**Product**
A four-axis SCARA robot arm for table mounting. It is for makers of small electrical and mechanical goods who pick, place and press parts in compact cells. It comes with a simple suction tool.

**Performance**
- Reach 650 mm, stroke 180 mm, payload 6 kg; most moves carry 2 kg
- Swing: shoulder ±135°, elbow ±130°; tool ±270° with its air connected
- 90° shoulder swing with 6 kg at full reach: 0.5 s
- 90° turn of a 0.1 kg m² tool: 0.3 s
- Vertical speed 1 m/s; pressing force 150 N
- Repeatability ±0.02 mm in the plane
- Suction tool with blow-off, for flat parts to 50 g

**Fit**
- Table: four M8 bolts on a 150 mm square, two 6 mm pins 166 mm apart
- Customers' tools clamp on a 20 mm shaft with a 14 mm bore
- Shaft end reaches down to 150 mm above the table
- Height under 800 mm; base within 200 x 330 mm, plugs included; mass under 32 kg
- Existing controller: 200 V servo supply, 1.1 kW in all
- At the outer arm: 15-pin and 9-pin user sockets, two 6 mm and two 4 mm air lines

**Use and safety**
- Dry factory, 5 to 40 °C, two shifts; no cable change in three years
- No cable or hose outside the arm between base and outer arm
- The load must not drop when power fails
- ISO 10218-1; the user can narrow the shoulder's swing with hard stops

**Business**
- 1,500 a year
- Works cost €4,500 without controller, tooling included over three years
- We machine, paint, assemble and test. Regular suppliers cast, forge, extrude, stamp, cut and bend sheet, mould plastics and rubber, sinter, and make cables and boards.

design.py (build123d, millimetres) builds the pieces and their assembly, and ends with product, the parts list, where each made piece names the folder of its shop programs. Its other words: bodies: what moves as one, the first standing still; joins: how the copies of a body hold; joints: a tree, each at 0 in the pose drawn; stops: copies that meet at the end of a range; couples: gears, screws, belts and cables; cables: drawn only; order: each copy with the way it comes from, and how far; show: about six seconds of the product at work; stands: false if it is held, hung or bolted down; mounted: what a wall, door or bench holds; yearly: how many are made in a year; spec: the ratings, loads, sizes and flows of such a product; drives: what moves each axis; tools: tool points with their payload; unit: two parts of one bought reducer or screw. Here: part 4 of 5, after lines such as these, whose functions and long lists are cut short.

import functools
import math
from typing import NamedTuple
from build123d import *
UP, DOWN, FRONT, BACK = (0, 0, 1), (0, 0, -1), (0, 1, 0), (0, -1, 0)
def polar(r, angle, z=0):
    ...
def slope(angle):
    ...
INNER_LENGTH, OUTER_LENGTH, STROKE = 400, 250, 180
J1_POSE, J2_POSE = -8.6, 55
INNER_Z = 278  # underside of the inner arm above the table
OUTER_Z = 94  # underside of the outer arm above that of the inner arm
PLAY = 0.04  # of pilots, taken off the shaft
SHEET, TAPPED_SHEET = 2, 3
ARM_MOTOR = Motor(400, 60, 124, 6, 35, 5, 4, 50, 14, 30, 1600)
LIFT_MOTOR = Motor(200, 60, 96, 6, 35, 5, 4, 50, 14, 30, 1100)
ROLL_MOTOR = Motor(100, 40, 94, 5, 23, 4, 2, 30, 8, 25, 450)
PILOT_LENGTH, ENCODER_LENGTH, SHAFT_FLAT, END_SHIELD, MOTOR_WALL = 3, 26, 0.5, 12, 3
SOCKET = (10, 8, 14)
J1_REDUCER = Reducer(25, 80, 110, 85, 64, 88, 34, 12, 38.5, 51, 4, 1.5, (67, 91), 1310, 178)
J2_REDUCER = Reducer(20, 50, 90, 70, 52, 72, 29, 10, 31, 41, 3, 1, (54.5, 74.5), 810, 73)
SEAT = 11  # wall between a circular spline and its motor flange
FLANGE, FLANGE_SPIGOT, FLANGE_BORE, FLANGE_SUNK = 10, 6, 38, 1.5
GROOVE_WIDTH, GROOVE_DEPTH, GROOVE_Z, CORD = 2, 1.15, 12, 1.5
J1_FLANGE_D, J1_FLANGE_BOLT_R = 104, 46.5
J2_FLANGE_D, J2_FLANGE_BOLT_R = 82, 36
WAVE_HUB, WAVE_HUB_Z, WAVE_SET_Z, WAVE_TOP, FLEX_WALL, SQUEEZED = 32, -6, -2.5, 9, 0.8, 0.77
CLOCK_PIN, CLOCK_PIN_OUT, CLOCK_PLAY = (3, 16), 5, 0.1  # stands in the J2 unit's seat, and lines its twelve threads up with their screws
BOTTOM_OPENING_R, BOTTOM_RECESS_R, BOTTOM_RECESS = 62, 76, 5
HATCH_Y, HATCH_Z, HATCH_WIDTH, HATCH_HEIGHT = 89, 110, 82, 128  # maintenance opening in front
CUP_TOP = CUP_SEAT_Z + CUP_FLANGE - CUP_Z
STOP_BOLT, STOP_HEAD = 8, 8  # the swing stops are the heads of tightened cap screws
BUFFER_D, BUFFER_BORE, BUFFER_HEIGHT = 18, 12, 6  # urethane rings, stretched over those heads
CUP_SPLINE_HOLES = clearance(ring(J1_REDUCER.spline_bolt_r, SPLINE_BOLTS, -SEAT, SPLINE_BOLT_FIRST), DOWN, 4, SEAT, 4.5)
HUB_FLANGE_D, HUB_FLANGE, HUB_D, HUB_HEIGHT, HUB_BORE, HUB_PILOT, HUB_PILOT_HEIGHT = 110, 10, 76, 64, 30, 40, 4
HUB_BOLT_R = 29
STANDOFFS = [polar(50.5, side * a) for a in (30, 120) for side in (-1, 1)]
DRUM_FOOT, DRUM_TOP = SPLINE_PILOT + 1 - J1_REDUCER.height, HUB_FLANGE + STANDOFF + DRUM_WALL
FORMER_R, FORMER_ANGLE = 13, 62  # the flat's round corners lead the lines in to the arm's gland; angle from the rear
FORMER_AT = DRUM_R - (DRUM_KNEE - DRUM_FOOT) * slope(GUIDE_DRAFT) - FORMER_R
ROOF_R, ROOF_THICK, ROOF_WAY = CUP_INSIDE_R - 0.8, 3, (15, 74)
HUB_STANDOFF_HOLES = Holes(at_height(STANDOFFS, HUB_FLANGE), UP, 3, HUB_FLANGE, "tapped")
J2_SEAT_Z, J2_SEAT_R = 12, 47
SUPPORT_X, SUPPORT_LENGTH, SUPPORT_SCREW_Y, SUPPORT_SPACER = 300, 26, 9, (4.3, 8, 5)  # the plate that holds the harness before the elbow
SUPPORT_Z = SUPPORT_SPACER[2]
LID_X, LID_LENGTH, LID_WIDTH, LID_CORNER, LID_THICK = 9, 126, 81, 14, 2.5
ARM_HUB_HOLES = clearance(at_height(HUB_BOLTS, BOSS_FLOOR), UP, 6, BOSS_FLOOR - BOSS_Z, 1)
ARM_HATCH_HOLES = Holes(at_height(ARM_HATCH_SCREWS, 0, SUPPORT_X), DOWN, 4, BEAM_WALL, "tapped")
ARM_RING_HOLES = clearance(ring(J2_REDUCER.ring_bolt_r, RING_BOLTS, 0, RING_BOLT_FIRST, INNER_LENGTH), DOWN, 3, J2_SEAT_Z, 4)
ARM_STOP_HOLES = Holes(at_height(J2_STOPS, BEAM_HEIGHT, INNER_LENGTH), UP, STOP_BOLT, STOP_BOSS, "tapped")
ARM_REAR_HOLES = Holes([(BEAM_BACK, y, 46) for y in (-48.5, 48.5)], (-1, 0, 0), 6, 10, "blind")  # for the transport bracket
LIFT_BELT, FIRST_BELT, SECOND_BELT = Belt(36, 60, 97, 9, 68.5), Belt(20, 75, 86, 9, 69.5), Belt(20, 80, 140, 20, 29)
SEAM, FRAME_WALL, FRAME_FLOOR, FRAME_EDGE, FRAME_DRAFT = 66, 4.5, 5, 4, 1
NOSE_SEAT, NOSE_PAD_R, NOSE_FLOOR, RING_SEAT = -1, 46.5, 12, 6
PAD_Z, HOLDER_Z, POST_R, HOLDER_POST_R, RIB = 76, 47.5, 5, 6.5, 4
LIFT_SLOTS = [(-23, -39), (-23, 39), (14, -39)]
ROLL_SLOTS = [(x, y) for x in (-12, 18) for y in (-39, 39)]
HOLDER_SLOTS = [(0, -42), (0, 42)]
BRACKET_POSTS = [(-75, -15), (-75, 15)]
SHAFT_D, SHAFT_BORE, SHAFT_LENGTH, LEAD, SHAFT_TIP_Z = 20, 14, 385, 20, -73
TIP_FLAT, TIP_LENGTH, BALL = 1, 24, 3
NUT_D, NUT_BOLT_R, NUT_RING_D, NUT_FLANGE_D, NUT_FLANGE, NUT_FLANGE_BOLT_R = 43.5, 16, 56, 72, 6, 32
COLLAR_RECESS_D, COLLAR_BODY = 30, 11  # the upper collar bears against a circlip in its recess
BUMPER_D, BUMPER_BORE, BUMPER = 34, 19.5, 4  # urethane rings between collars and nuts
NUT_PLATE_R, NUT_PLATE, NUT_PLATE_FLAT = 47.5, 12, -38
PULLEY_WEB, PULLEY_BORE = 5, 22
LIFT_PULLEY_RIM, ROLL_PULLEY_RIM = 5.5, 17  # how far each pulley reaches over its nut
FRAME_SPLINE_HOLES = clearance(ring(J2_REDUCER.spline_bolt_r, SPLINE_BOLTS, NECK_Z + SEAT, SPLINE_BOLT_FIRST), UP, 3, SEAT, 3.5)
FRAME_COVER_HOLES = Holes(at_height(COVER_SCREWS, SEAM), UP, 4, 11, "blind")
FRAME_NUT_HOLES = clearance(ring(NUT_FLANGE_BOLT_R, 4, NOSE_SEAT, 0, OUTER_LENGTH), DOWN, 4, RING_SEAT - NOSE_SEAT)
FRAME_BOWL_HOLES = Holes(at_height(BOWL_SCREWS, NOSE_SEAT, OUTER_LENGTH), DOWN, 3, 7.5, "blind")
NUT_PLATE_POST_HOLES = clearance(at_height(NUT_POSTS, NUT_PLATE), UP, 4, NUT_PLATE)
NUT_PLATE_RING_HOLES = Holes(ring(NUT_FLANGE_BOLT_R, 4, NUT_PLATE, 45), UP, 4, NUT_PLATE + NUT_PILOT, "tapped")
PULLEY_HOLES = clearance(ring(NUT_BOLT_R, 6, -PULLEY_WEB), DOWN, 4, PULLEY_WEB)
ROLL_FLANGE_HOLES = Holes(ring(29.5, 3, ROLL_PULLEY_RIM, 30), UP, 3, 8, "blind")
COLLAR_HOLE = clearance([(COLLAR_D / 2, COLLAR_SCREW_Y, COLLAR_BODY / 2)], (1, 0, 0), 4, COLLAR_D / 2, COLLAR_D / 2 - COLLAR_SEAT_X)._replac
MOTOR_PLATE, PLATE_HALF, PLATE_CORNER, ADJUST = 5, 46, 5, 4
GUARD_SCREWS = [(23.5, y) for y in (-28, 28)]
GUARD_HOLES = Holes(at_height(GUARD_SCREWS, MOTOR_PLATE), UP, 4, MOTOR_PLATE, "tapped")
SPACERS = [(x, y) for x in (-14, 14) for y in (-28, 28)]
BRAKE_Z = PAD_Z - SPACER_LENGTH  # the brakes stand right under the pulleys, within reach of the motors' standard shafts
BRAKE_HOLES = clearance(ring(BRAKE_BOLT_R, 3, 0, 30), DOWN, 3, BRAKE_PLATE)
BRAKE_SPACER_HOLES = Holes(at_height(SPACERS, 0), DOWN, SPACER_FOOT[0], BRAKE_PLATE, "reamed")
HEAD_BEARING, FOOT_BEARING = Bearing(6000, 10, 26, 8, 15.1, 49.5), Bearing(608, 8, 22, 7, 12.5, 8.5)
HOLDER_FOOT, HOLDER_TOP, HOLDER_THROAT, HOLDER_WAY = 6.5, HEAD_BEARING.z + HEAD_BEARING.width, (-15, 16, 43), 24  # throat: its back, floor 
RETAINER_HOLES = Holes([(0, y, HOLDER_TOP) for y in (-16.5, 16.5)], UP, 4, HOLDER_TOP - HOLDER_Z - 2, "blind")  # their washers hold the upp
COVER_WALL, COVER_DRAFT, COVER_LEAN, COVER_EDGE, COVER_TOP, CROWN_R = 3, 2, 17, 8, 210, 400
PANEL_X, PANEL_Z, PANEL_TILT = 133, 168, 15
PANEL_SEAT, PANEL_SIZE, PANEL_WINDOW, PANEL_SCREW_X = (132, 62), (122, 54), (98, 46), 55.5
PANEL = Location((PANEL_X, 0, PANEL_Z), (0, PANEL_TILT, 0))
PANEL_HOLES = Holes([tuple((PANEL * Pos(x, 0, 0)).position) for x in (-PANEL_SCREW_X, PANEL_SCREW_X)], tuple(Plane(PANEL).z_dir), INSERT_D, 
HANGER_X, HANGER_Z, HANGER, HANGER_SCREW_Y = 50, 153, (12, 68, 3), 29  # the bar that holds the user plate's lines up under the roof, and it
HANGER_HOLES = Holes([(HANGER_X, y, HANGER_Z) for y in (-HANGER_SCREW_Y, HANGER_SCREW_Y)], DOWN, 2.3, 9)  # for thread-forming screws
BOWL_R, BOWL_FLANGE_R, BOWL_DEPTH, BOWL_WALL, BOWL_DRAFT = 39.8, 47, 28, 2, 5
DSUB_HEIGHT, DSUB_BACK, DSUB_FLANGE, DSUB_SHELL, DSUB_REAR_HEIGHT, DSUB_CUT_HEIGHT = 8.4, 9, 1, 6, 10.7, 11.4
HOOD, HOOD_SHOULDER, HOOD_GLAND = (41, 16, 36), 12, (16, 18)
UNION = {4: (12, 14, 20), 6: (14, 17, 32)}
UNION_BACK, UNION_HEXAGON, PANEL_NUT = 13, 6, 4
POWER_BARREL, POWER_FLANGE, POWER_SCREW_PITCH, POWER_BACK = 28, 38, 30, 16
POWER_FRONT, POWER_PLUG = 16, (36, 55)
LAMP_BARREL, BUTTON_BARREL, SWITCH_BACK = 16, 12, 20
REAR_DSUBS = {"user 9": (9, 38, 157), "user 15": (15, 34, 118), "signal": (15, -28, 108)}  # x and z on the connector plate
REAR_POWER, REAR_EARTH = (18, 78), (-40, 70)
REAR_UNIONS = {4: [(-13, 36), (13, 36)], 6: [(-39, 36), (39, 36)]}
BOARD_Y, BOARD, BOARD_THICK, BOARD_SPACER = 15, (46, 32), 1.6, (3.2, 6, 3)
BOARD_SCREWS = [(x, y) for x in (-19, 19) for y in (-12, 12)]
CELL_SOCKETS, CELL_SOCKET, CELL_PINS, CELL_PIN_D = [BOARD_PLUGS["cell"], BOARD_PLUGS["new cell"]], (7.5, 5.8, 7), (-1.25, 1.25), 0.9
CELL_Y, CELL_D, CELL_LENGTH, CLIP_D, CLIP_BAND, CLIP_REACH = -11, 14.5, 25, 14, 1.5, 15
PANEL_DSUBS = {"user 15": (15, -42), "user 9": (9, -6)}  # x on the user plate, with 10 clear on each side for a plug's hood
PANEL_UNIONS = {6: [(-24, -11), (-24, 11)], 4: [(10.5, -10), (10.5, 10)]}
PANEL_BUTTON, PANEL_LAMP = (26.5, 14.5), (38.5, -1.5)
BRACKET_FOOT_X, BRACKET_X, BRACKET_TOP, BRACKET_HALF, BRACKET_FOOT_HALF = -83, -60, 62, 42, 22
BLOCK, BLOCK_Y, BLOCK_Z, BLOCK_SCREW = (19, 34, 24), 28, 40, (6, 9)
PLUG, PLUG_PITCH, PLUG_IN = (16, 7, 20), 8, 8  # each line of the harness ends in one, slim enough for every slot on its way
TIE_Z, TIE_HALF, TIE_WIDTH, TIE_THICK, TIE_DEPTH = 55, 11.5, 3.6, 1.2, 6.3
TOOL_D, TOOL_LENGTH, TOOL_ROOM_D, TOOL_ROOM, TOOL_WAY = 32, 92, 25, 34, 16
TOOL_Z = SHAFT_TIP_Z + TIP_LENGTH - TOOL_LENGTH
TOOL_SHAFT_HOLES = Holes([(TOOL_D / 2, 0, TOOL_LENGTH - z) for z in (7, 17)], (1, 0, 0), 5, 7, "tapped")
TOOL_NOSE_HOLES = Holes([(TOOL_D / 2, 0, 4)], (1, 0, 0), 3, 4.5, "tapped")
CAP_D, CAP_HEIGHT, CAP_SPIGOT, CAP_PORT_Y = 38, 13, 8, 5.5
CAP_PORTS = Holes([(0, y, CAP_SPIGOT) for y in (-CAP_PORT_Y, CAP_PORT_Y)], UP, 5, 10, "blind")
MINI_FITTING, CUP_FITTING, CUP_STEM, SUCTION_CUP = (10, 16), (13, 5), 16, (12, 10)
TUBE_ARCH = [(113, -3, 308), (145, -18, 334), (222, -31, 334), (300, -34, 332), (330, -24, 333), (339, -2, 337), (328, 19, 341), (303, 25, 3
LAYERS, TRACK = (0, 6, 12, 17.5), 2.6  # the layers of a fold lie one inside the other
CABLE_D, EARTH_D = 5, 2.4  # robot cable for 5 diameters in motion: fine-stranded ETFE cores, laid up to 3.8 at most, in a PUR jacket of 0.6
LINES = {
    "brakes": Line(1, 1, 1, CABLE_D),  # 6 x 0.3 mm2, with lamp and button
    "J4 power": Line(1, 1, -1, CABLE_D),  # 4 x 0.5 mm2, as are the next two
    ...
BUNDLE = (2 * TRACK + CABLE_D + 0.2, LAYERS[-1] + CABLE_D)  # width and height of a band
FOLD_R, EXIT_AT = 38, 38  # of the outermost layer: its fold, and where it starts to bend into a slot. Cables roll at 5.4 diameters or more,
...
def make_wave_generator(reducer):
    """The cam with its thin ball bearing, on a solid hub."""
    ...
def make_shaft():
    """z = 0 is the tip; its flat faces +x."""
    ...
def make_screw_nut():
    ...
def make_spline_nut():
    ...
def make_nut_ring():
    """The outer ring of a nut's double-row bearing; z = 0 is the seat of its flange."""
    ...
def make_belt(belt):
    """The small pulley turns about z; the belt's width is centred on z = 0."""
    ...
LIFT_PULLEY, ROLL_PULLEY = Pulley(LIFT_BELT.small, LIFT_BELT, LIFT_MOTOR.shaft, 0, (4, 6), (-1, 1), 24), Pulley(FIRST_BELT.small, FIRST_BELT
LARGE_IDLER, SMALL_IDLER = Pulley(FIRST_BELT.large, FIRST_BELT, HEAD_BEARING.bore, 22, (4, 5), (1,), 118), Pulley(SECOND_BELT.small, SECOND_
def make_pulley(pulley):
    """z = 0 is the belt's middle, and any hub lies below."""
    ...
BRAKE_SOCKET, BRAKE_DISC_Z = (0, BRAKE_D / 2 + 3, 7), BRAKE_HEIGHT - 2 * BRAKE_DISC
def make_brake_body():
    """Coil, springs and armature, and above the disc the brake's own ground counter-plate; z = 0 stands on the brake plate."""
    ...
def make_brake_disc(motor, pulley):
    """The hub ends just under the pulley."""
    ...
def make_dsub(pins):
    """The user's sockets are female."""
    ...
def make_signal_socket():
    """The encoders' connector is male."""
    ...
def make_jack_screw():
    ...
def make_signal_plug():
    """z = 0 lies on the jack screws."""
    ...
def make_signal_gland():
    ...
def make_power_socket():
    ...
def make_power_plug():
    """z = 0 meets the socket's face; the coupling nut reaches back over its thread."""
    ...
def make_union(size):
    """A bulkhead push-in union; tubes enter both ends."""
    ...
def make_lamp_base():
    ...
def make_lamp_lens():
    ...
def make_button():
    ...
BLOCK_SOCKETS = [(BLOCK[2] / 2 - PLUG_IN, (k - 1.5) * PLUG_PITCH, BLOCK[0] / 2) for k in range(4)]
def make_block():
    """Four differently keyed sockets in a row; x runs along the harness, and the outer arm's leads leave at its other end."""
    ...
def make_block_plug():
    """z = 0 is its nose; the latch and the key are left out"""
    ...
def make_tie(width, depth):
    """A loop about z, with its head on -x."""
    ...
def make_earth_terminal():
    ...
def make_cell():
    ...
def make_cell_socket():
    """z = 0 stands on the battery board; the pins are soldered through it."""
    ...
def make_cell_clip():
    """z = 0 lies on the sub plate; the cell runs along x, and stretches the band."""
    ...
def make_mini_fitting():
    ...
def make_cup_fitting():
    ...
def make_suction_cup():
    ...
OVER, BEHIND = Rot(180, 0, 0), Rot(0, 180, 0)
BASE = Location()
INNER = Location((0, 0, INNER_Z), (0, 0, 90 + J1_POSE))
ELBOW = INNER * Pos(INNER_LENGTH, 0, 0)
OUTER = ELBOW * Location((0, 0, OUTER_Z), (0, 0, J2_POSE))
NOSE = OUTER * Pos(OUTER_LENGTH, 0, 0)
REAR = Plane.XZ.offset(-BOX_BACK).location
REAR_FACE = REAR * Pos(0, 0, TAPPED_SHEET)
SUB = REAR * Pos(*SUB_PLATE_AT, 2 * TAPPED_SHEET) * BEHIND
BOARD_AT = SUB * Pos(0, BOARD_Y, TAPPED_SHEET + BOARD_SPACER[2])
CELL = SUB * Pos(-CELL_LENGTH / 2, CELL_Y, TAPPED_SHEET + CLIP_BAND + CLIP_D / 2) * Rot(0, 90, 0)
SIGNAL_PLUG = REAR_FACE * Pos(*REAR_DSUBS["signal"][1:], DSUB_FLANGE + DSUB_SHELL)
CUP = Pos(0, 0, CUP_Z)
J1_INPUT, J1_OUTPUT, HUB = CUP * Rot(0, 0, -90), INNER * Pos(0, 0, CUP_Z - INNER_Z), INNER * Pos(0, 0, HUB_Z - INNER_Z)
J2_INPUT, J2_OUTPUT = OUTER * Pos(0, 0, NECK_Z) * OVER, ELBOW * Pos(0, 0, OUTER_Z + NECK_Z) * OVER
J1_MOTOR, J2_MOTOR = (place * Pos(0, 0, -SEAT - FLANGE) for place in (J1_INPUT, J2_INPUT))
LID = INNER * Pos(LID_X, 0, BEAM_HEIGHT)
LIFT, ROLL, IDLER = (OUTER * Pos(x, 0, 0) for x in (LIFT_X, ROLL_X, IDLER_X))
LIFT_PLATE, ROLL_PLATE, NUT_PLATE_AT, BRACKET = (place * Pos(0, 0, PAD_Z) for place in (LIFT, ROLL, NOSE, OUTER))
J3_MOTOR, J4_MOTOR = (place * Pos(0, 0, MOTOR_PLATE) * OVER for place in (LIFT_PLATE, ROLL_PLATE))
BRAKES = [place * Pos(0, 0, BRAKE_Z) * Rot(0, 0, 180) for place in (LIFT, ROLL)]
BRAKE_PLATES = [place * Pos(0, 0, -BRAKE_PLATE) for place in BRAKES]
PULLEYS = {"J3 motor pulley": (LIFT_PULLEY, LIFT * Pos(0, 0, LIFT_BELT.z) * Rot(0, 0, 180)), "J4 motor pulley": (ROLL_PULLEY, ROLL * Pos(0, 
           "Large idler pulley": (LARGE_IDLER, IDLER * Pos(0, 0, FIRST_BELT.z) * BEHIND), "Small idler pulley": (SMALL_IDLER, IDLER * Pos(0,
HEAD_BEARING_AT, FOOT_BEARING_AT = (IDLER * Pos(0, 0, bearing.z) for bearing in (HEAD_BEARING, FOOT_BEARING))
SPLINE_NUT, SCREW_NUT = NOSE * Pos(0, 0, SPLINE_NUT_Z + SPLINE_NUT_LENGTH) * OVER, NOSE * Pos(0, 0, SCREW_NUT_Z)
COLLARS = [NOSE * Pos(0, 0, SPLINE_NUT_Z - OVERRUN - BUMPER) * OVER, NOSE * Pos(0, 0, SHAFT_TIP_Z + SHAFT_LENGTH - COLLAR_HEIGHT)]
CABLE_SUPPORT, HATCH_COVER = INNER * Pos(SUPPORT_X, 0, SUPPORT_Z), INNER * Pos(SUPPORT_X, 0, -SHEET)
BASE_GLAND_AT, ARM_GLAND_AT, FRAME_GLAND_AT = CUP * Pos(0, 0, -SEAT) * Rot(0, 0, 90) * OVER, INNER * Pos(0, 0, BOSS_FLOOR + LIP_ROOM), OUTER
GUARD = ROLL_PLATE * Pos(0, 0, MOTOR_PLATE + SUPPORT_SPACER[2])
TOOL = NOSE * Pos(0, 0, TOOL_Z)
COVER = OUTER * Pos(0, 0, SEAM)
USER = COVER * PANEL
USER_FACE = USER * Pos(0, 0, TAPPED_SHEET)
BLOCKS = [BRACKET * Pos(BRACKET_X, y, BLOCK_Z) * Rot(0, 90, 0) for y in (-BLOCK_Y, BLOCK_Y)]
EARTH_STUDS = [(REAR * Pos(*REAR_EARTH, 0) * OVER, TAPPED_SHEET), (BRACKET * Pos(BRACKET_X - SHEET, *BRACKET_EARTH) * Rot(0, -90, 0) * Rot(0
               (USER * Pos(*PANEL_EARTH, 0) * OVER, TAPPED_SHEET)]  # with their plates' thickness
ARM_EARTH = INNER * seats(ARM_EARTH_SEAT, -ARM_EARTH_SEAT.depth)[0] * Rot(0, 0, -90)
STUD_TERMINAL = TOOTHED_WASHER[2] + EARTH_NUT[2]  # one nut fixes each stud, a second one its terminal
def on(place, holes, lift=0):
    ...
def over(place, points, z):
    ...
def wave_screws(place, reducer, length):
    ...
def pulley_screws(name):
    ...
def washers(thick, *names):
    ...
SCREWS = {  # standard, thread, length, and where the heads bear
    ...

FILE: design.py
    "J1 spline screw": ("ISO4762", 4, 25, on(CUP, CUP_SPLINE_HOLES)),
    "J1 flange screw": ("ISO4762", 4, 15, on(J1_MOTOR, flange_holes(J1_FLANGE_BOLT_R))),
    "J1 motor screw": ("ISO4762", 5, 15, on(J1_MOTOR, FLANGE_MOTOR_HOLES, ARM_MOTOR.flange)),
    "J1 wave generator screw": ("ISO4026", 5, 6, wave_screws(J1_INPUT, J1_REDUCER, 6)),
    "Hub screw": ("ISO4762", 4, 30, on(J1_OUTPUT, ring_holes(J1_REDUCER))),
    "Drum screw": ("ISO7380", 3, 8, over(HUB, STANDOFFS, DRUM_TOP + ROOF_THICK)),
    "Base gland screw": ("ISO4762", 4, 12, on(CUP, CUP_GLAND_HOLES, GLAND_THICK)),
    "Inner arm gland screw": ("ISO4762", 4, 12, on(INNER, ARM_GLAND_HOLES, GLAND_THICK)),
    "Outer arm gland screw": ("ISO4762", 4, 12, on(OUTER, FRAME_GLAND_HOLES, GLAND_THICK)),
    "Inner arm screw": ("ISO4762", 6, 25, on(INNER, ARM_HUB_HOLES)),
    "Lid screw": ("ISO10642", 3, 8, over(LID, LID_HOLES, LID_THICK - (LID_SINK - HEADS["ISO10642"][3][0]) / 2)),
    "Support screw": ("ISO7380", 4, 10, on(CABLE_SUPPORT, SUPPORT_HOLES, SUPPORT_Z + SHEET)),
    "Hatch cover screw": ("ISO7380", 4, 8, on(INNER, ARM_HATCH_HOLES, SHEET)),
    "Transport hole plug": ("ISO4026", 6, 8, on(INNER, ARM_REAR_HOLES, -0.5)),
    "J2 stop bolt": ("ISO4762", STOP_BOLT, 12, on(INNER, ARM_STOP_HOLES)[:2]),
    "Stop hole plug": ("ISO4026", STOP_BOLT, 10, on(INNER, ARM_STOP_HOLES)[2:]),
    "J2 ring screw": ("ISO4762", 3, 20, on(INNER, ARM_RING_HOLES)),
    "J2 spline screw": ("ISO4762", 3, 28, on(OUTER, FRAME_SPLINE_HOLES)),
    "J2 flange screw": ("ISO4762", 4, 15, on(J2_MOTOR, flange_holes(J2_FLANGE_BOLT_R))),
    "J2 motor screw": ("ISO4762", 5, 15, on(J2_MOTOR, FLANGE_MOTOR_HOLES, ARM_MOTOR.flange)),
    "J2 wave generator screw": ("ISO4026", 4, 8, wave_screws(J2_INPUT, J2_REDUCER, 8)),
    "J3 motor screw": ("ISO4762", 5, 12, on(LIFT_PLATE, motor_holes(LIFT_MOTOR), LIFT_MOTOR.flange)),
    "J4 motor screw": ("ISO4762", 4, 10, on(ROLL_PLATE, motor_holes(ROLL_MOTOR), ROLL_MOTOR.flange)),
    "J3 plate screw": ("ISO4762", 4, 12, over(LIFT_PLATE, LIFT_SLOTS, MOTOR_PLATE + WASHER[2])),
    "J4 plate screw": ("ISO4762", 4, 12, over(ROLL_PLATE, ROLL_SLOTS, MOTOR_PLATE + WASHER[2])),
    "Guard screw": ("ISO7380", 4, 12, over(GUARD, GUARD_SCREWS, SHEET)),
    "Holder screw": ("ISO4762", 4, 20, over(IDLER, HOLDER_SLOTS, HOLDER_TOP + WASHER[2])),
    "Retainer screw": ("ISO7380", 4, 6, on(IDLER, RETAINER_HOLES, WASHER[2])),
    "J3 spacer screw": ("ISO7380", 3, 8, on(BRAKE_PLATES[0], BRAKE_SPACER_HOLES, SMALL_WASHER[2])),
    "J4 spacer screw": ("ISO7380", 3, 8, on(BRAKE_PLATES[1], BRAKE_SPACER_HOLES, SMALL_WASHER[2])),
    "J3 brake screw": ("ISO7380", 3, 8, on(BRAKE_PLATES[0], BRAKE_HOLES)),
    "J4 brake screw": ("ISO7380", 3, 8, on(BRAKE_PLATES[1], BRAKE_HOLES)),
    **{f"{name} screw": pulley_screws(name) for name in PULLEYS},
    "Spline ring screw": ("ISO4762", 4, 12, on(OUTER, FRAME_NUT_HOLES)),
    "Screw ring screw": ("ISO4762", 4, 16, on(NUT_PLATE_AT, NUT_PLATE_RING_HOLES, NUT_FLANGE)),
    "Nut plate screw": ("ISO4762", 4, 20, on(NUT_PLATE_AT, NUT_PLATE_POST_HOLES)),
    "Spline pulley screw": ("ISO4762", 4, 12, on(SPLINE_NUT, PULLEY_HOLES)),
    "Pulley flange screw": ("ISO7380", 3, 8, on(SPLINE_NUT, ROLL_FLANGE_HOLES, SHEET)),
    "Screw pulley screw": ("ISO4762", 4, 16, on(SCREW_NUT, PULLEY_HOLES, SHEET)),
    "Collar screw": ("ISO4762", 4, 12, [seat for place in COLLARS for seat in on(place, COLLAR_HOLE)]),
    "Bracket screw": ("ISO4762", 4, 10, over(BRACKET, BRACKET_POSTS, SHEET)),
    "Block screw": ("ISO4762", 3, 8, [seat * OVER for seat in on(BRACKET, BRACKET_HOLES, -SHEET)]),
    "Top cover screw": ("ISO4762", 4, 12, on(OUTER, FRAME_COVER_HOLES, COVER_WALL)),
    "User plate screw": ("ISO4762", 4, 10, on(COVER, PANEL_HOLES, TAPPED_SHEET)),
    "Bottom cover screw": ("ISO7380", 3, 8, on(OUTER, FRAME_BOWL_HOLES, BOWL_WALL)),
    "Tool screw": ("ISO4026", 5, 6, on(TOOL, TOOL_SHAFT_HOLES, 6 - (TOOL_D - SHAFT_D) / 2 - TIP_FLAT)),
    "Cap screw": ("ISO4026", 3, 3, on(TOOL, TOOL_NOSE_HOLES, 3 - (TOOL_D - TOOL_ROOM_D + PLAY) / 2)),
}
PLACES = {  # of most pieces that come in several copies
    **{name: screw[3] for name, screw in SCREWS.items()},
    "Washer": washers(WASHER[2], "Holder screw", "J3 plate screw", "J4 plate screw", "Retainer screw"),
    "Spacer washer": washers(SMALL_WASHER[2], "J3 spacer screw", "J4 spacer screw"),
    "Brake spacer": [seat for place in (LIFT, ROLL) for seat in over(place, SPACERS, BRAKE_Z)],
    "Board spacer": on(SUB, SUB_BOARD_HOLES),
    "Cell socket": over(BOARD_AT, CELL_SOCKETS, BOARD_THICK),
    "Drum standoff": on(HUB, HUB_STANDOFF_HOLES),
    "Support spacer": on(CABLE_SUPPORT, SUPPORT_HOLES),
    "Guard spacer": on(ROLL_PLATE, GUARD_HOLES),
    "Hanger screw": on(COVER, HANGER_HOLES, HANGER[2]),
    "Board washer": over(BOARD_AT, BOARD_SCREWS, BOARD_THICK),
    "Buffer": [seat * Pos(0, 0, STOP_HEAD - BUFFER_HEIGHT) for joint in ("J1", "J2") for seat in SCREWS[f"{joint} stop bolt"][3]],
    "Motor O-ring": [place * Pos(0, 0, PILOT_LENGTH + GROOVE_DEPTH / 2) for place in (J1_MOTOR, J2_MOTOR)],
    "Earth terminal": [place * Pos(0, 0, STUD_TERMINAL) for place, _ in EARTH_STUDS] + [ARM_EARTH * Pos(0, 0, TOOTHED_WASHER[2])],
    "Earth washer": [place * Pos(0, 0, z) for place, _ in EARTH_STUDS for z in (0, STUD_TERMINAL + WASHER[2])] + [ARM_EARTH * Pos(0, 0, z) for z in (0, TOOTHED_WASHER[2] + WASHER[2])],
    "Earth nut": [place * Pos(0, 0, z + TOOTHED_WASHER[2]) for place, _ in EARTH_STUDS for z in (0, STUD_TERMINAL + WASHER[2])],
    **{f"{name} block plug": [place * Pos(at) * Rot(0, 90, 0) for at in BLOCK_SOCKETS] for name, place in zip(("Power", "Signal"), BLOCKS)},
    "Support tie": [CABLE_SUPPORT * Pos(0, y, (TAPPED_SHEET + BUNDLE[1]) / 2) * Rot(0, 90, 0) for y in (-BEAM_LINE_Y, BEAM_LINE_Y)],
    "Hanger tie": [COVER * Pos(HANGER_X, side * (HANGER_GAP + HANGER_BAND[0] / 2), HANGER_Z + (HANGER_BAND[1] - HANGER[2]) / 2) * Rot(0, -90, 0) for side in (-1, 1)],
    "Shaft bumper": [place * Pos(0, 0, -BUMPER) for place in COLLARS],
    "Bushing": [place * Pos(ARM_MOTOR.shaft / 2, 0, WAVE_SET_Z) * Rot(0, 90, 0) for place in (J1_INPUT, J2_INPUT)],
    "User plate insert": on(COVER, PANEL_HOLES),
    "Rear jack screw": over(REAR_FACE, REAR_JACKS, DSUB_FLANGE),
    "User jack screw": over(USER_FACE, PANEL_JACKS, DSUB_FLANGE),
    "D-sub 9": [REAR_FACE * Pos(*REAR_DSUBS["user 9"][1:]), USER_FACE * Pos(PANEL_DSUBS["user 9"][1], 0) * Rot(0, 0, 90)],
    "D-sub 15": [REAR_FACE * Pos(*REAR_DSUBS["user 15"][1:]), USER_FACE * Pos(PANEL_DSUBS["user 15"][1], 0) * Rot(0, 0, 90)],
    **{f"Union {size}": over(REAR_FACE, REAR_UNIONS[size], 0) + over(USER_FACE, PANEL_UNIONS[size], 0) for size in UNION},
    "Tube fitting": on(TOOL, CAP_PORTS),
}
PLACES.update({f"Union {size} nut": [place * Pos(0, 0, -TAPPED_SHEET) * OVER for place in PLACES[f"Union {size}"]] for size in UNION})
LAMP, BUTTON, POWER = USER_FACE * Pos(*PANEL_LAMP), USER_FACE * Pos(*PANEL_BUTTON), REAR_FACE * Pos(*REAR_POWER)


def screw(name):
    return make_screw(*SCREWS[name][:3])


def seal(reducer, which):
    """A reducer's O-rings, with their heights: at the circular spline, at the flexspline, and on the motor flange."""
    sunk = SQUEEZED * reducer.cord / 2
    return [(reducer.seals[0], reducer.cord, sunk), (reducer.seals[1], reducer.cord, reducer.height - sunk), (reducer.teeth - 2.5, CORD, GROOVE_Z + GROOVE_WIDTH / 2 - SEAT - FLANGE)][which]


def sealed(place, reducer, which):
    return place * Pos(0, 0, seal(reducer, which)[2])


if __name__ == "__main__":
    assembly = Compound(children=[
        BASE * make_base(),  # Base-1
        Pos(0, 0, BOTTOM_RECESS - SHEET) * make_bottom_plate(),  # Bottom plate-1
        Pos(0, HATCH_Y, HATCH_Z) * Rot(-90, 0, 0) * make_maintenance_plate(),  # Maintenance plate-1
        REAR * make_connector_plate(),  # Connector plate-1
        SUB * make_sub_plate(),  # Sub plate-1
        BOARD_AT * make_battery_board(),  # Battery board-1
        CELL * make_cell(),  # Cell-1
        SUB * Pos(0, CELL_Y, TAPPED_SHEET) * make_cell_clip(),  # Cell clip-1
        *[place * make_cell_socket() for place in PLACES["Cell socket"]],  # Cell socket
        POWER * make_power_socket(),  # Power socket-1
        POWER * Pos(0, 0, POWER_FRONT) * make_power_plug(),  # Power plug-1
        REAR_FACE * Pos(*REAR_DSUBS["signal"][1:]) * make_signal_socket(),  # Signal socket-1
        SIGNAL_PLUG * make_signal_plug(),  # Signal plug-1
        SIGNAL_PLUG * Pos(0, 0, HOOD[2]) * make_signal_gland(),  # Signal plug gland-1
        CUP * make_reducer_flange(),  # Reducer flange-1
        BASE_GLAND_AT * Pos(0, 0, -LIP_ROOM) * make_base_grommet(),  # Base grommet-1
        BASE_GLAND_AT * make_gland_ring(BASE_GLAND),  # Base gland ring-1
        CUP * Pos(0, 0, CUP_TOP) * make_top_ring(),  # Top ring-1
        J1_MOTOR * make_j1_motor_flange(),  # J1 motor flange-1
        J1_MOTOR * make_motor_housing(ARM_MOTOR),  # Arm motor housing-1
        J1_MOTOR * make_motor_stator(ARM_MOTOR),  # Arm motor stator-1
        J1_MOTOR * make_motor_rotor(ARM_MOTOR),  # Arm motor rotor-1
        J1_MOTOR * make_motor_encoder(ARM_MOTOR),  # Arm motor encoder-1
        J1_INPUT * make_wave_generator(J1_REDUCER),  # J1 wave generator-1
        CUP * make_circular_spline(J1_REDUCER),  # J1 circular spline-1
        CUP * make_inner_ring(J1_REDUCER),  # J1 bearing inner ring-1
        J1_OUTPUT * make_outer_ring(J1_REDUCER),  # J1 bearing outer ring-1
        J1_OUTPUT * make_flexspline(J1_REDUCER),  # J1 flexspline-1
        sealed(CUP, J1_REDUCER, 0) * make_o_ring(*seal(J1_REDUCER, 0)[:2]),  # J1 spline O-ring-1
        sealed(J1_OUTPUT, J1_REDUCER, 1) * make_o_ring(*seal(J1_REDUCER, 1)[:2]),  # J1 flexspline O-ring-1
        sealed(CUP, J1_REDUCER, 2) * make_o_ring(*seal(J1_REDUCER, 2)[:2]),  # J1 flange O-ring-1
        HUB * make_hub(),  # Hub-1
        HUB * Pos(HUB_BOLT_R, 0, HUB_HEIGHT - 7) * make_dowel(5, 14),  # Dowel-1
        HUB * make_drum(),  # Drum-1
        HUB * Pos(0, 0, DRUM_TOP) * make_drum_roof(),  # Drum roof-1
        *[place * make_standoff() for place in PLACES["Drum standoff"]],  # Drum standoff
        INNER * make_inner_arm(),  # Inner arm-1
        ARM_GLAND_AT * Pos(0, 0, -LIP_ROOM) * make_inner_grommet(),  # Inner arm grommet-1
        ARM_GLAND_AT * make_gland_ring(ARM_GLAND),  # Inner arm gland ring-1
        HATCH_COVER * make_hatch_cover(),  # Hatch cover-1
        CABLE_SUPPORT * make_cable_support(),  # Cable support-1
        *[place * make_sleeve(*SUPPORT_SPACER) for place in PLACES["Support spacer"]],  # Support spacer
        *[place * make_tie(BUNDLE[0], TAPPED_SHEET + BUNDLE[1]) for place in PLACES["Support tie"]],  # Support tie
        LID * make_lid(),  # Lid-1
        ELBOW * Pos(J2_REDUCER.ring_bolt_r, 0, J2_SEAT_Z + CLOCK_PIN_OUT - CLOCK_PIN[1]) * make_dowel(*CLOCK_PIN),  # Clocking pin-1
        ELBOW * make_guide_sleeve(),  # Guide sleeve-1
        J2_OUTPUT * make_outer_ring(J2_REDUCER),  # J2 bearing outer ring-1
        J2_OUTPUT * make_flexspline(J2_REDUCER),  # J2 flexspline-1
        J2_INPUT * make_circular_spline(J2_REDUCER),  # J2 circular spline-1
        J2_INPUT * make_inner_ring(J2_REDUCER),  # J2 bearing inner ring-1
        J2_INPUT * make_wave_generator(J2_REDUCER),  # J2 wave generator-1
        sealed(J2_INPUT, J2_REDUCER, 0) * make_o_ring(*seal(J2_REDUCER, 0)[:2]),  # J2 spline O-ring-1
        sealed(J2_OUTPUT, J2_REDUCER, 1) * make_o_ring(*seal(J2_REDUCER, 1)[:2]),  # J2 flexspline O-ring-1
        sealed(J2_INPUT, J2_REDUCER, 2) * make_o_ring(*seal(J2_REDUCER, 2)[:2]),  # J2 flange O-ring-1
        OUTER * make_frame(),  # Outer arm frame-1
        FRAME_GLAND_AT * Pos(0, 0, -LIP_ROOM) * make_outer_grommet(),  # Outer arm grommet-1
        FRAME_GLAND_AT * make_gland_ring(FRAME_GLAND),  # Outer arm gland ring-1
        J2_MOTOR * make_j2_motor_flange(),  # J2 motor flange-1
        J2_MOTOR * make_motor_housing(ARM_MOTOR),  # Arm motor housing-2
        J2_MOTOR * make_motor_stator(ARM_MOTOR),  # Arm motor stator-2
        J2_MOTOR * make_motor_rotor(ARM_MOTOR),  # Arm motor rotor-2
        J2_MOTOR * make_motor_encoder(ARM_MOTOR),  # Arm motor encoder-2
        LIFT_PLATE * make_lift_plate(),  # J3 motor plate-1
        J3_MOTOR * make_motor_housing(LIFT_MOTOR),  # J3 motor housing-1
        J3_MOTOR * make_motor_stator(LIFT_MOTOR),  # J3 motor stator-1
        J3_MOTOR * make_motor_rotor(LIFT_MOTOR),  # J3 motor rotor-1
        J3_MOTOR * make_motor_encoder(LIFT_MOTOR),  # J3 motor encoder-1
        ROLL_PLATE * make_roll_plate(),  # J4 motor plate-1
        J4_MOTOR * make_motor_housing(ROLL_MOTOR),  # J4 motor housing-1
        J4_MOTOR * make_motor_stator(ROLL_MOTOR),  # J4 motor stator-1
        J4_MOTOR * make_motor_rotor(ROLL_MOTOR),  # J4 motor rotor-1
        J4_MOTOR * make_motor_encoder(ROLL_MOTOR),  # J4 motor encoder-1
        GUARD * make_belt_guard(),  # Belt guard-1
        *[place * make_sleeve(*SUPPORT_SPACER) for place in PLACES["Guard spacer"]],  # Guard spacer
        *[place * make_brake_plate() for place in BRAKE_PLATES],  # Brake plate
        BRAKES[0] * make_brake_body(),  # J3 brake body-1
        BRAKES[0] * make_brake_disc(LIFT_MOTOR, LIFT_PULLEY),  # J3 brake disc-1
        BRAKES[1] * make_brake_body(),  # J4 brake body-1
        BRAKES[1] * make_brake_disc(ROLL_MOTOR, ROLL_PULLEY),  # J4 brake disc-1
        PULLEYS["J3 motor pulley"][1] * make_pulley(LIFT_PULLEY),  # J3 motor pulley-1
        PULLEYS["J4 motor pulley"][1] * make_pulley(ROLL_PULLEY),  # J4 motor pulley-1
        PULLEYS["Large idler pulley"][1] * make_pulley(LARGE_IDLER),  # Large idler pulley-1
        PULLEYS["Small idler pulley"][1] * make_pulley(SMALL_IDLER),  # Small idler pulley-1
        LIFT * Pos(0, 0, LIFT_BELT.z) * make_belt(LIFT_BELT),  # J3 belt-1
        ROLL * Pos(0, 0, FIRST_BELT.z) * make_belt(FIRST_BELT),  # J4 first belt-1
        IDLER * Pos(0, 0, SECOND_BELT.z) * make_belt(SECOND_BELT),  # J4 second belt-1
        IDLER * make_holder(),  # Idler holder-1
        IDLER * make_idler_shaft(),  # Idler shaft-1
        IDLER * Pos(0, 0, HOLDER_TOP) * make_idler_spacer(),  # Idler spacer-1
        HEAD_BEARING_AT * make_bearing_inner(HEAD_BEARING),  # Idler bearing inner ring-1
        HEAD_BEARING_AT * make_bearing_outer(HEAD_BEARING),  # Idler bearing outer ring-1

        FOOT_BEARING_AT * make_bearing_inner(FOOT_BEARING),  # Idler foot bearing inner ring-1
        FOOT_BEARING_AT * make_bearing_outer(FOOT_BEARING),  # Idler foot bearing outer ring-1
        SPLINE_NUT * make_spline_nut(),  # Spline nut-1
        NOSE * Pos(0, 0, RING_SEAT) * make_nut_ring(),  # Nut bearing ring-1
        SPLINE_NUT * make_spline_pulley(),  # Spline pulley-1
        SPLINE_NUT * Pos(0, 0, ROLL_PULLEY_RIM) * make_spline_pulley_flange(),  # Spline pulley flange-1
        SCREW_NUT * make_screw_nut(),  # Screw nut-1
        NUT_PLATE_AT * Pos(0, 0, NUT_PLATE) * make_nut_ring(),  # Nut bearing ring-2
        SCREW_NUT * make_screw_pulley(),  # Screw pulley-1
        SCREW_NUT * Pos(0, 0, -PULLEY_WEB - SHEET) * make_screw_pulley_flange(),  # Screw pulley flange-1
        NUT_PLATE_AT * make_nut_plate(),  # Nut plate-1
        NOSE * Pos(0, 0, SHAFT_TIP_Z) * make_shaft(),  # Shaft-1
        *[place * make_collar() for place in COLLARS],  # Stop collar
        *[place * make_bumper() for place in PLACES["Shaft bumper"]],  # Shaft bumper
        COLLARS[1] * Pos(0, 0, COLLAR_BODY) * Rot(0, 0, 90) * make_circlip(),  # Shaft circlip-1
        BRACKET * make_harness_bracket(),  # Harness bracket-1
        BLOCKS[0] * make_block(),  # Power block-1
        BLOCKS[1] * make_block(),  # Signal block-1
        *[place * make_block_plug() for place in PLACES["Power block plug"]],  # Power block plug
        *[place * make_block_plug() for place in PLACES["Signal block plug"]],  # Signal block plug
        BRACKET * Pos(BRACKET_X + (TIE_DEPTH - SHEET) / 2, 0, TIE_Z) * make_tie(2 * TIE_HALF - TIE_THICK, TIE_DEPTH + SHEET),  # Cable tie-1
        COVER * make_top_cover(),  # Top cover-1
        COVER * Pos(HANGER_X, 0, HANGER_Z - HANGER[2]) * make_hanger(),  # Hanger-1
        *[place * make_tie(HANGER_BAND[0], HANGER_BAND[1] + HANGER[2]) for place in PLACES["Hanger tie"]],  # Hanger tie
        *[place * make_tapping_screw() for place in PLACES["Hanger screw"]],  # Hanger screw
        USER * make_user_plate(),  # User plate-1
        LAMP * make_lamp_base(),  # Lamp base-1
        LAMP * make_lamp_lens(),  # Lamp lens-1
        LAMP * Pos(0, 0, -TAPPED_SHEET) * OVER * make_nut(LAMP_BARREL, 19, PANEL_NUT),  # Lamp nut-1
        BUTTON * make_button(),  # Brake release button-1
        BUTTON * Pos(0, 0, -TAPPED_SHEET) * OVER * make_nut(BUTTON_BARREL, 14, PANEL_NUT),  # Button nut-1
        NOSE * Pos(0, 0, NOSE_SEAT) * make_bottom_cover(),  # Bottom cover-1
        TOOL * make_tool_body(),  # Tool body-1
        TOOL * make_tool_cap(),  # Tool cap-1
        TOOL * Pos(0, 0, -CAP_HEIGHT) * make_cup_fitting(),  # Suction cup fitting-1
        TOOL * Pos(0, 0, -CAP_HEIGHT) * make_suction_cup(),  # Suction cup-1
        *[place * make_mini_fitting() for place in PLACES["Tube fitting"]],  # Tube fitting
        *[place * make_buffer() for place in PLACES["Buffer"]],  # Buffer
        *[place * make_bushing() for place in PLACES["Bushing"]],  # Bushing
        *[place * make_dsub(9) for place in PLACES["D-sub 9"]],  # D-sub 9
        *[place * make_dsub(15) for place in PLACES["D-sub 15"]],  # D-sub 15
        *[place * make_jack_screw() for place in PLACES["Rear jack screw"]],  # Rear jack screw
        *[place * make_jack_screw() for place in PLACES["User jack screw"]],  # User jack screw
        *[place * make_union(4) for place in PLACES["Union 4"]],  # Union 4
        *[place * make_union(6) for place in PLACES["Union 6"]],  # Union 6
        *[place * make_nut(*UNION[4][:2], PANEL_NUT) for place in PLACES["Union 4 nut"]],  # Union 4 nut
        *[place * make_nut(*UNION[6][:2], PANEL_NUT) for place in PLACES["Union 6 nut"]],  # Union 6 nut
        *[place * make_sleeve(*WASHER) for place in PLACES["Washer"]],  # Washer
        *[place * make_brake_spacer() for place in PLACES["Brake spacer"]],  # Brake spacer
        *[place * make_sleeve(*SMALL_WASHER) for place in PLACES["Spacer washer"]],  # Spacer washer
        *[place * make_sleeve(*BOARD_SPACER) for place in PLACES["Board spacer"]],  # Board spacer
        *[place * make_sleeve(*SMALL_WASHER) for place in PLACES["Board washer"]],  # Board washer
        *[place * make_o_ring(ARM_MOTOR.pilot - 2 * CORD, CORD) for place in PLACES["Motor O-ring"]],  # Motor O-ring
        *[place * make_earth_terminal() for place in PLACES["Earth terminal"]],  # Earth terminal
        *[place * make_nut(*EARTH_NUT) for place in PLACES["Earth nut"]],  # Earth nut
        *[place * make_sleeve(*TOOTHED_WASHER) for place in PLACES["Earth washer"]],  # Earth washer
        *[place * make_insert() for place in PLACES["User plate insert"]],  # User plate insert
        *[place * screw("Bottom plate screw") for place in PLACES["Bottom plate screw"]],  # Bottom plate screw
        *[place * screw("Maintenance plate screw") for place in PLACES["Maintenance plate screw"]],  # Maintenance plate screw
        *[place * screw("Connector plate screw") for place in PLACES["Connector plate screw"]],  # Connector plate screw
        *[place * screw("Sub plate screw") for place in PLACES["Sub plate screw"]],  # Sub plate screw
        *[place * screw("Board screw") for place in PLACES["Board screw"]],  # Board screw
        *[place * screw("Clip screw") for place in PLACES["Clip screw"]],  # Clip screw
        *[place * screw("Power socket screw") for place in PLACES["Power socket screw"]],  # Power socket screw
        *[place * screw("Signal plug screw") for place in PLACES["Signal plug screw"]],  # Signal plug screw
        *[place * screw("Earth screw") for place in PLACES["Earth screw"]],  # Earth screw
        *[place * screw("Arm earth screw") for place in PLACES["Arm earth screw"]],  # Arm earth screw
        *[place * screw("Eye hole plug") for place in PLACES["Eye hole plug"]],  # Eye hole plug
        *[place * screw("Spare hole plug") for place in PLACES["Spare hole plug"]],  # Spare hole plug
        *[place * screw("Reducer flange screw") for place in PLACES["Reducer flange screw"]],  # Reducer flange screw
        *[place * screw("Top ring screw") for place in PLACES["Top ring screw"]],  # Top ring screw
        *[place * screw("J1 stop bolt") for place in PLACES["J1 stop bolt"]],  # J1 stop bolt
        *[place * screw("J1 spline screw") for place in PLACES["J1 spline screw"]],  # J1 spline screw
        *[place * screw("J1 flange screw") for place in PLACES["J1 flange screw"]],  # J1 flange screw
        *[place * screw("J1 motor screw") for place in PLACES["J1 motor screw"]],  # J1 motor screw
        *[place * screw("J1 wave generator screw") for place in PLACES["J1 wave generator screw"]],  # J1 wave generator screw
        *[place * screw("Hub screw") for place in PLACES["Hub screw"]],  # Hub screw
        *[place * screw("Drum screw") for place in PLACES["Drum screw"]],  # Drum screw
        *[place * screw("Base gland screw") for place in PLACES["Base gland screw"]],  # Base gland screw
        *[place * screw("Inner arm gland screw") for place in PLACES["Inner arm gland screw"]],  # Inner arm gland screw
        *[place * screw("Outer arm gland screw") for place in PLACES["Outer arm gland screw"]],  # Outer arm gland screw
        *[place * screw("Inner arm screw") for place in PLACES["Inner arm screw"]],  # Inner arm screw
        *[place * screw("Lid screw") for place in PLACES["Lid screw"]],  # Lid screw
        *[place * screw("Support screw") for place in PLACES["Support screw"]],  # Support screw
        *[place * screw("Hatch cover screw") for place in PLACES["Hatch cover screw"]],  # Hatch cover screw
        *[place * screw("Transport hole plug") for place in PLACES["Transport hole plug"]],  # Transport hole plug
        *[place * screw("J2 stop bolt") for place in PLACES["J2 stop bolt"]],  # J2 stop bolt
        *[place * screw("Stop hole plug") for place in PLACES["Stop hole plug"]],  # Stop hole plug
        *[place * screw("J2 ring screw") for place in PLACES["J2 ring screw"]],  # J2 ring screw
        *[place * screw("J2 spline screw") for place in PLACES["J2 spline screw"]],  # J2 spline screw
        *[place * screw("J2 flange screw") for place in PLACES["J2 flange screw"]],  # J2 flange screw
        *[place * screw("J2 motor screw") for place in PLACES["J2 motor screw"]],  # J2 motor screw
        *[place * screw("J2 wave generator screw") for place in PLACES["J2 wave generator screw"]],  # J2 wave generator screw
        *[place * screw("J3 motor screw") for place in PLACES["J3 motor screw"]],  # J3 motor screw
        *[place * screw("J4 motor screw") for place in PLACES["J4 motor screw"]],  # J4 motor screw
        *[place * screw("J3 plate screw") for place in PLACES["J3 plate screw"]],  # J3 plate screw
        *[place * screw("J4 plate screw") for place in PLACES["J4 plate screw"]],  # J4 plate screw
        *[place * screw("Guard screw") for place in PLACES["Guard screw"]],  # Guard screw
        *[place * screw("Holder screw") for place in PLACES["Holder screw"]],  # Holder screw
        *[place * screw("Retainer screw") for place in PLACES["Retainer screw"]],  # Retainer screw
        *[place * screw("J3 spacer screw") for place in PLACES["J3 spacer screw"]],  # J3 spacer screw
        *[place * screw("J4 spacer screw") for place in PLACES["J4 spacer screw"]],  # J4 spacer screw
        *[place * screw("J3 brake screw") for place in PLACES["J3 brake screw"]],  # J3 brake screw
        *[place * screw("J4 brake screw") for place in PLACES["J4 brake screw"]],  # J4 brake screw
        *[place * screw("J3 motor pulley screw") for place in PLACES["J3 motor pulley screw"]],  # J3 motor pulley screw
        *[place * screw("J4 motor pulley screw") for place in PLACES["J4 motor pulley screw"]],  # J4 motor pulley screw
        *[place * screw("Large idler pulley screw") for place in PLACES["Large idler pulley screw"]],  # Large idler pulley screw
        *[place * screw("Small idler pulley screw") for place in PLACES["Small idler pulley screw"]],  # Small idler pulley screw
        *[place * screw("Spline ring screw") for place in PLACES["Spline ring screw"]],  # Spline ring screw
        *[place * screw("Screw ring screw") for place in PLACES["Screw ring screw"]],  # Screw ring screw
        *[place * screw("Nut plate screw") for place in PLACES["Nut plate screw"]],  # Nut plate screw
        *[place * screw("Spline pulley screw") for place in PLACES["Spline pulley screw"]],  # Spline pulley screw
        *[place * screw("Pulley flange screw") for place in PLACES["Pulley flange screw"]],  # Pulley flange screw
        *[place * screw("Screw pulley screw") for place in PLACES["Screw pulley screw"]],  # Screw pulley screw
        *[place * screw("Collar screw") for place in PLACES["Collar screw"]],  # Collar screw
        *[place * screw("Bracket screw") for place in PLACES["Bracket screw"]],  # Bracket screw
        *[place * screw("Block screw") for place in PLACES["Block screw"]],  # Block screw
        *[place * screw("Top cover screw") for place in PLACES["Top cover screw"]],  # Top cover screw
        *[place * screw("User plate screw") for place in PLACES["User plate screw"]],  # User plate screw
        *[place * screw("Bottom cover screw") for place in PLACES["Bottom cover screw"]],  # Bottom cover screw
        *[place * screw("Tool screw") for place in PLACES["Tool screw"]],  # Tool screw
        *[place * screw("Cap screw") for place in PLACES["Cap screw"]],  # Cap screw
    ])


# Cable ways: each point is [body, place, direction]
def point(body, place, at, way):
    return [body, [round(v, 2) for v in (place * Pos(at)).position], direction(place, way)]


def direction(place, way=UP):
    return [round(v, 4) for v in ((place * Pos(Vector(way).normalized())).position - place.position)]


def local(place, there, z=0, x=0, y=0):
    """A point of one frame, as seen from another."""
    return (place.inverse() * there * Pos(x, y, z)).position


def bent(body, place, corners, radius):
    """Straight runs between corners, joined by bends."""
    corners = [Vector(p) for p in corners]
    ways = [(b - a).normalized() for a, b in zip(corners, corners[1:])]
    points = [(corners[0], ways[0])]
    for corner, a, b in zip(corners[1:], ways, ways[1:]):
        half = math.radians(a.get_angle(b)) / 2
        points += [(corner - a * radius * math.tan(half), a), (corner + (b - a).normalized() * radius * (1 / math.cos(half) - 1), a + b), (corner + b * radius * math.tan(half), b)][::1 if half > 0.5 else 2]
    return [point(body, place, at, way) for at, way in points + [(corners[-1], ways[-1])]]


def trace(body, place, curve, steps, first=1):
    return [point(body, place, curve(k / steps), Vector(curve(k / steps + 0.001)) - Vector(curve(k / steps - 0.001))) for k in range(first, steps + 1)]


def ease(t):
    return t * t * (3 - 2 * t)


def fold(fixed, moving, place, turn, line, r, start, end, angle, z):
    """Round a reducer from start to the fold, and back on the moving link to end; both are angles from the rear."""
    size, there, back = FOLD_R - LAYERS[line.layer], angle + line.side * turn / 2, angle - line.side * turn / 2
    run = lambda first, last, height: lambda t: behind(r, line, r * math.radians(first + (last - first) * t), height)
    loop = trace(fixed, place, lambda t: behind(r, line, r * math.radians(there) + size * math.sin(math.pi * t), z - size * math.cos(math.pi * t)), 4)
    return trace(fixed, place, run(start, there, z - size), 3) + loop[:2] + [[moving, *p[1:]] for p in loop[2:]] + trace(moving, place * Rot(0, 0, turn), run(back, end, z + size), 3)


def in_slot(gland, line, z):
    return behind(gland.r, line, across(line), z)


def saddle(gland, line, z, way):
    """The quarter bend from a gland's clamp at height z to a fold's run, which lies above it or below."""
    bend = EXIT_R + LAYERS[line.layer]
    return lambda t: behind(gland.r, line, EXIT_AT - bend * math.cos(math.pi * t / 2), z + way * bend * math.sin(math.pi * t / 2))


def least_radius(d):
    return 3.2 * d


def into_arm(line):
    """From the drum's side round its corner, straight on, and up into the inner arm's gland."""
    z, r = J1_FOLD_Z + FOLD_R - LAYERS[line.layer] - INNER_Z, BASE_GLAND.r + TRACK * line.track - FORMER_AT
    first, hole = 180 + line.side * FORMER_ANGLE, Vector(in_slot(ARM_GLAND, line, z))
    centre = Vector(polar(FORMER_AT, first, z))
    last = math.degrees(math.atan2(hole.Y - centre.Y, hole.X - centre.X) + line.side * math.acos(r / (hole - centre).length)) % 360
    corner = lambda t: centre + Vector(polar(r, first + (last - first) * t))
    return trace("inner arm", INNER, corner, 2) + bent("inner arm", INNER, [corner(1), hole, in_slot(ARM_GLAND, line, 0)], ARM_EXIT_R + LAYERS[line.layer])[1:-1]


def through_shoulder(line, loop):
    """From the connector plate through a slack loop, up the base's gland, round the J1 reducer, and into the inner arm. None stands for the x of the line's own hole."""
    column, rise = Rot(0, 0, 90), saddle(BASE_GLAND, line, J1_FOLD_Z - FOLD_R - EXIT_R, 1)
    clamp = local(BASE, column * Pos(rise(0)))
    lean = [(None, clamp.Y + LOOP_LEAN, LOOP_FLOOR + TRACK * line.track), *[(None, clamp.Y + y, z - TRACK * line.track / 4) for y, z in zip((LOOP_LEAN, 0), LOOP_LEAN_Z)]]
    points = bent("base", BASE, [*[(clamp.X if x is None else x, y, lean[0][2] if z is None else z) for x, y, z in [*loop, *lean]], clamp], least_radius(line.d)) + trace("base", column, rise, 2)
    return points + fold("base", "inner arm", column, J1_POSE, line, BASE_GLAND.r, math.degrees(EXIT_AT / BASE_GLAND.r), FORMER_ANGLE, J1_FOLD, J1_FOLD_Z) + into_arm(line)


def twist(line, t):
    """Over the shoulder a side's layers lie side by side; at the support they lie one above the other."""
    layer, track, angle = LAYERS[line.layer], TRACK * line.track, math.pi / 2 * ease(t)
    y = (EXIT_AT - EXIT_R) * (1 - ease(t)) + BEAM_LINE_Y * ease(t) - layer * math.cos(angle) + track * math.sin(angle)
    z = BEAM_LINE_Z * (1 - ease(t)) + (SUPPORT_Z + TAPPED_SHEET + CABLE_D / 2) * ease(t) + layer * math.sin(angle) + track * math.cos(angle)
    return (TWIST_X + (SUPPORT_X - SUPPORT_LENGTH / 2 - TWIST_X) * t, -line.side * y, z)


def through_elbow(line, end):
    """Along the beam, over the support, round the J2 reducer, and up the outer arm's gland."""
    r, rise = FRAME_GLAND.r, saddle(FRAME_GLAND, line, J2_FOLD_Z + FOLD_R + EXIT_R - OUTER_Z, -1)
    entry, bend, low = math.asin((BEAM_LINE_Y + ENTRY_R) / (r + ENTRY_R)), ENTRY_R - TRACK * line.track, J2_FOLD_Z - FOLD_R + LAYERS[line.layer]
    into_barrel = lambda t: (bend * math.sin((math.pi / 2 - entry) * t) - (r + ENTRY_R) * math.cos(entry), -line.side * (BEAM_LINE_Y + ENTRY_R - bend * math.cos((math.pi / 2 - entry) * t)), low)
    points = trace("inner arm", INNER, lambda t: twist(line, t), 4) + [point("inner arm", INNER, Vector(twist(line, 1)) + Vector(SUPPORT_LENGTH, 0, 0), (1, 0, 0))] + trace("inner arm", ELBOW, into_barrel, 1, 0)
    points += fold("inner arm", "outer arm", ELBOW, J2_POSE, line, r, math.degrees(entry), math.degrees(EXIT_AT / r), J2_FOLD, J2_FOLD_Z) + trace("outer arm", OUTER, lambda t: rise(1 - t), 2)
    return points + bent("outer arm", OUTER, [rise(0), in_slot(FRAME_GLAND, line, 30), *end], least_radius(line.d))[1:]


def cable(d, finish, points):
    return {"d": d, "finish": finish, "through": [p for p, after in zip(points, points[1:]) if math.dist(p[1], after[1]) > 1] + points[-1:]}


def harness(name, finish, loop, end):
    """One line from the connector plate, through both joints, to the outer arm."""
    line = LINES[name]
    beam = bent("inner arm", INNER, [in_slot(ARM_GLAND, line, 0), in_slot(ARM_GLAND, line, twist(line, 0)[2]), twist(line, 0)], least_radius(line.d))
    return cable(line.d, finish, through_shoulder(line, loop) + beam + through_elbow(line, end))


def to_plug(name, plug):
    return [local(OUTER, plug, PLUG[2] + z, TRACK * LINES[name].track) for z in (12, 0)]


def lane(y):
    return y + math.copysign(HANGER_GAP, y)


def looped(d, x, y):
    """Up from the bracket, through the service loop, and over the hanger."""
    z = SEAM + HANGER_Z + d / 2
    return [(x, y, SERVICE_LOOP[0][1]), *[(p[0], y, p[1]) for p in SERVICE_LOOP], (SERVICE_LOOP[-1][0], lane(y), z), (HANGER_X + HANGER[0] / 2 + 1.3 * d, lane(y), z)]


def under_panel(place, depth, y, z):
    """Up into the back of a part on the user plate, from a turn at height z. Lines to the further parts first slope down to that height, side by side."""
    end = local(OUTER, place, -depth)
    turn = (end.X - (end.Z - z) * slope(PANEL_TILT), end.Y, z)
    return [(FAN_X, lane(y), z), turn, end][end.X < PANEL_X - PANEL_WINDOW[0] / 4:]


def lead(d, finish, corners, body="outer arm", place=OUTER):
    return cable(d, finish, bent(body, place, corners, least_radius(d)))


def motor_socket(frame, place, motor, encoder):
    x, y, z = socket_at(motor, encoder)
    return local(frame, place, z, x, y) + Vector(0, 0, SOCKET[2] / 2)


def block_top(y):
    return (BRACKET_X + BLOCK[0] / 2, y, PAD_Z + BLOCK_Z + BLOCK[2] / 2)


def motor_lead(place, motor, encoder, y, z):
    """From the top of a block over to a motor's socket."""
    end = motor_socket(OUTER, place, motor, encoder)
    return lead(3 if encoder else CABLE_D, GREY if encoder else BLACK, [block_top(y), (block_top(y)[0], y, z), (end.X, end.Y, z), end])


def elbow_lead(encoder):
    end, z = motor_socket(OUTER, J2_MOTOR, ARM_MOTOR, encoder), PAD_Z + BLOCK_Z + 4
    return lead(3 if encoder else CABLE_D, GREY if encoder else BLACK, [(BRACKET_X + BLOCK[0], end.Y, z), (end.X, end.Y, z), end])


def brake_lead(place, layer):
    """Along the frame's wall, outside the posts, and into a brake's socket from the side."""
    end, y, z, start = local(OUTER, place, BRAKE_SOCKET[2], 0, BRAKE_SOCKET[1] + 4), -46.5, SEAM - 3.5 + 2.7 * layer, PAD_Z + BLOCK_Z - 8 + 4 * layer
    return lead(2.5, BLACK, [(BRACKET_X + BLOCK[0], -43, start), (-28 + 2 * layer, -43, start), (2 * layer, y, z), (end.X - 10, y, z), (end.X, y, end.Z), end])


def panel_lead(d, finish, place, depth, y, z):
    return lead(d, finish, [block_top(y), *looped(d, block_top(y)[0], y), *under_panel(place, depth, y, z)])


def tool_tube(k):
    """From a 6 mm union in an arch to the top of the shaft, and down its bore to the tool."""
    s, top, union, fitting = (-3.1, 3.1)[k], SHAFT_TIP_Z + SHAFT_LENGTH, PLACES["Union 6"][2 + k], PLACES["Tube fitting"][k]
    apart = [(0, 1.7, 0), (0.5, 0.8, -0.8), *[(0, 0, -1.1)] * (len(TUBE_ARCH) - 3), (0.8, 0, -0.9)]
    middle = [Vector(p) + Vector(way) * s for p, way in zip(TUBE_ARCH, apart)]
    arch = Edge.make_spline([local(OUTER, union, UNION[6][2]), *middle, Vector(OUTER_LENGTH + s, 0, top)], [Plane(PANEL).z_dir, Vector(DOWN)], scale=False)
    over_arm = [point("outer arm" if step < 10 else "shaft", OUTER, arch @ (step / 16), arch % (step / 16)) for step in range(17)]
    down = [point("shaft", NOSE, polar(s, a, z), DOWN) for a, z in ((30, top - 100), (60, top - 200), (90, top - 300), (90, TOOL_Z + TOOL_ROOM + 22))]
    ends = [point("shaft", fitting, (0, 0, z), DOWN) for z in (MINI_FITTING[1] + 1, 4)]
    return {"d": 6, "finish": BLUE, "through": [point("outer arm", union, (0, 0, UNION[6][2] - 8), UP)] + over_arm + down + ends}


def rear(at, depth):
    return local(BASE, REAR_FACE, -depth, *at)


BLACK, GREY, BLUE, GREEN = "black rubber", "grey plastic", "#2f8fc4 plastic", "green plastic"
# In the base every line hangs in a loop, so that the connector plate comes 150 off with all of them connected
LOOP_FLOOR, LOOP_LEAN, LOOP_LEAN_Z = 25, 21, (60, 125)
RISER_Y, TUBE_RISERS, TUBE_TOPS, PAST_MOTOR = -101, {6: -82, 4: -70}, {6: 85, 4: 72}, (47, 46)
POWER_END, SIGNAL_END = rear(REAR_POWER, POWER_BACK), rear(REAR_DSUBS["signal"][1:], DSUB_BACK)


def riser(name):
    return RISER_Y + TRACK * LINES[name].track


def socket_line(name, finish, socket, plug):
    """Out of a socket on the connector plate, and straight down."""
    z = socket.Z + TRACK * LINES[name].track + 3 * (socket == POWER_END)
    return harness(name, finish, [(None, socket.Y, z), (None, riser(name), z), (None, riser(name), None)], to_plug(name, plug))


def user_line(name, z, plug):
    """Crosses over the other lines from its socket, and goes down from height z."""
    end = rear(REAR_DSUBS[name][1:], DSUB_BACK)
    return harness(name, GREY, [end, (end.X, riser(name), end.Z), (None, riser(name), z), (None, riser(name), None)], to_plug(name, plug))


def union_line(size, k, y, z):
    """From a union on the connector plate in an arch to its loop, and at last under the bracket's tie to the union on the user plate."""
    name, end, x = f"air {size} {('left', 'right')[k]}", rear(REAR_UNIONS[size][k], UNION_BACK - 4), BRACKET_X + TIE_DEPTH - size / 2
    y *= -LINES[name].side
    foot = (LINES[name].side * (PAST_MOTOR[0] + 1), TUBE_RISERS[6]) if size == 6 else (None, RISER_Y + 3)
    arch = [(end.X, end.Y + 8, end.Z), (*foot, end.Z), (*foot, TUBE_TOPS[size]), (None, TUBE_RISERS[size], TUBE_TOPS[size]), (None, TUBE_RISERS[size], None)]
    return harness(name, BLUE if size == 6 else "black plastic", [end, *arch], [(x, y, PAD_Z - 6), *looped(size, x, y), *under_panel(PLACES[f"Union {size}"][3 - k], UNION_BACK - 4, y, z)])
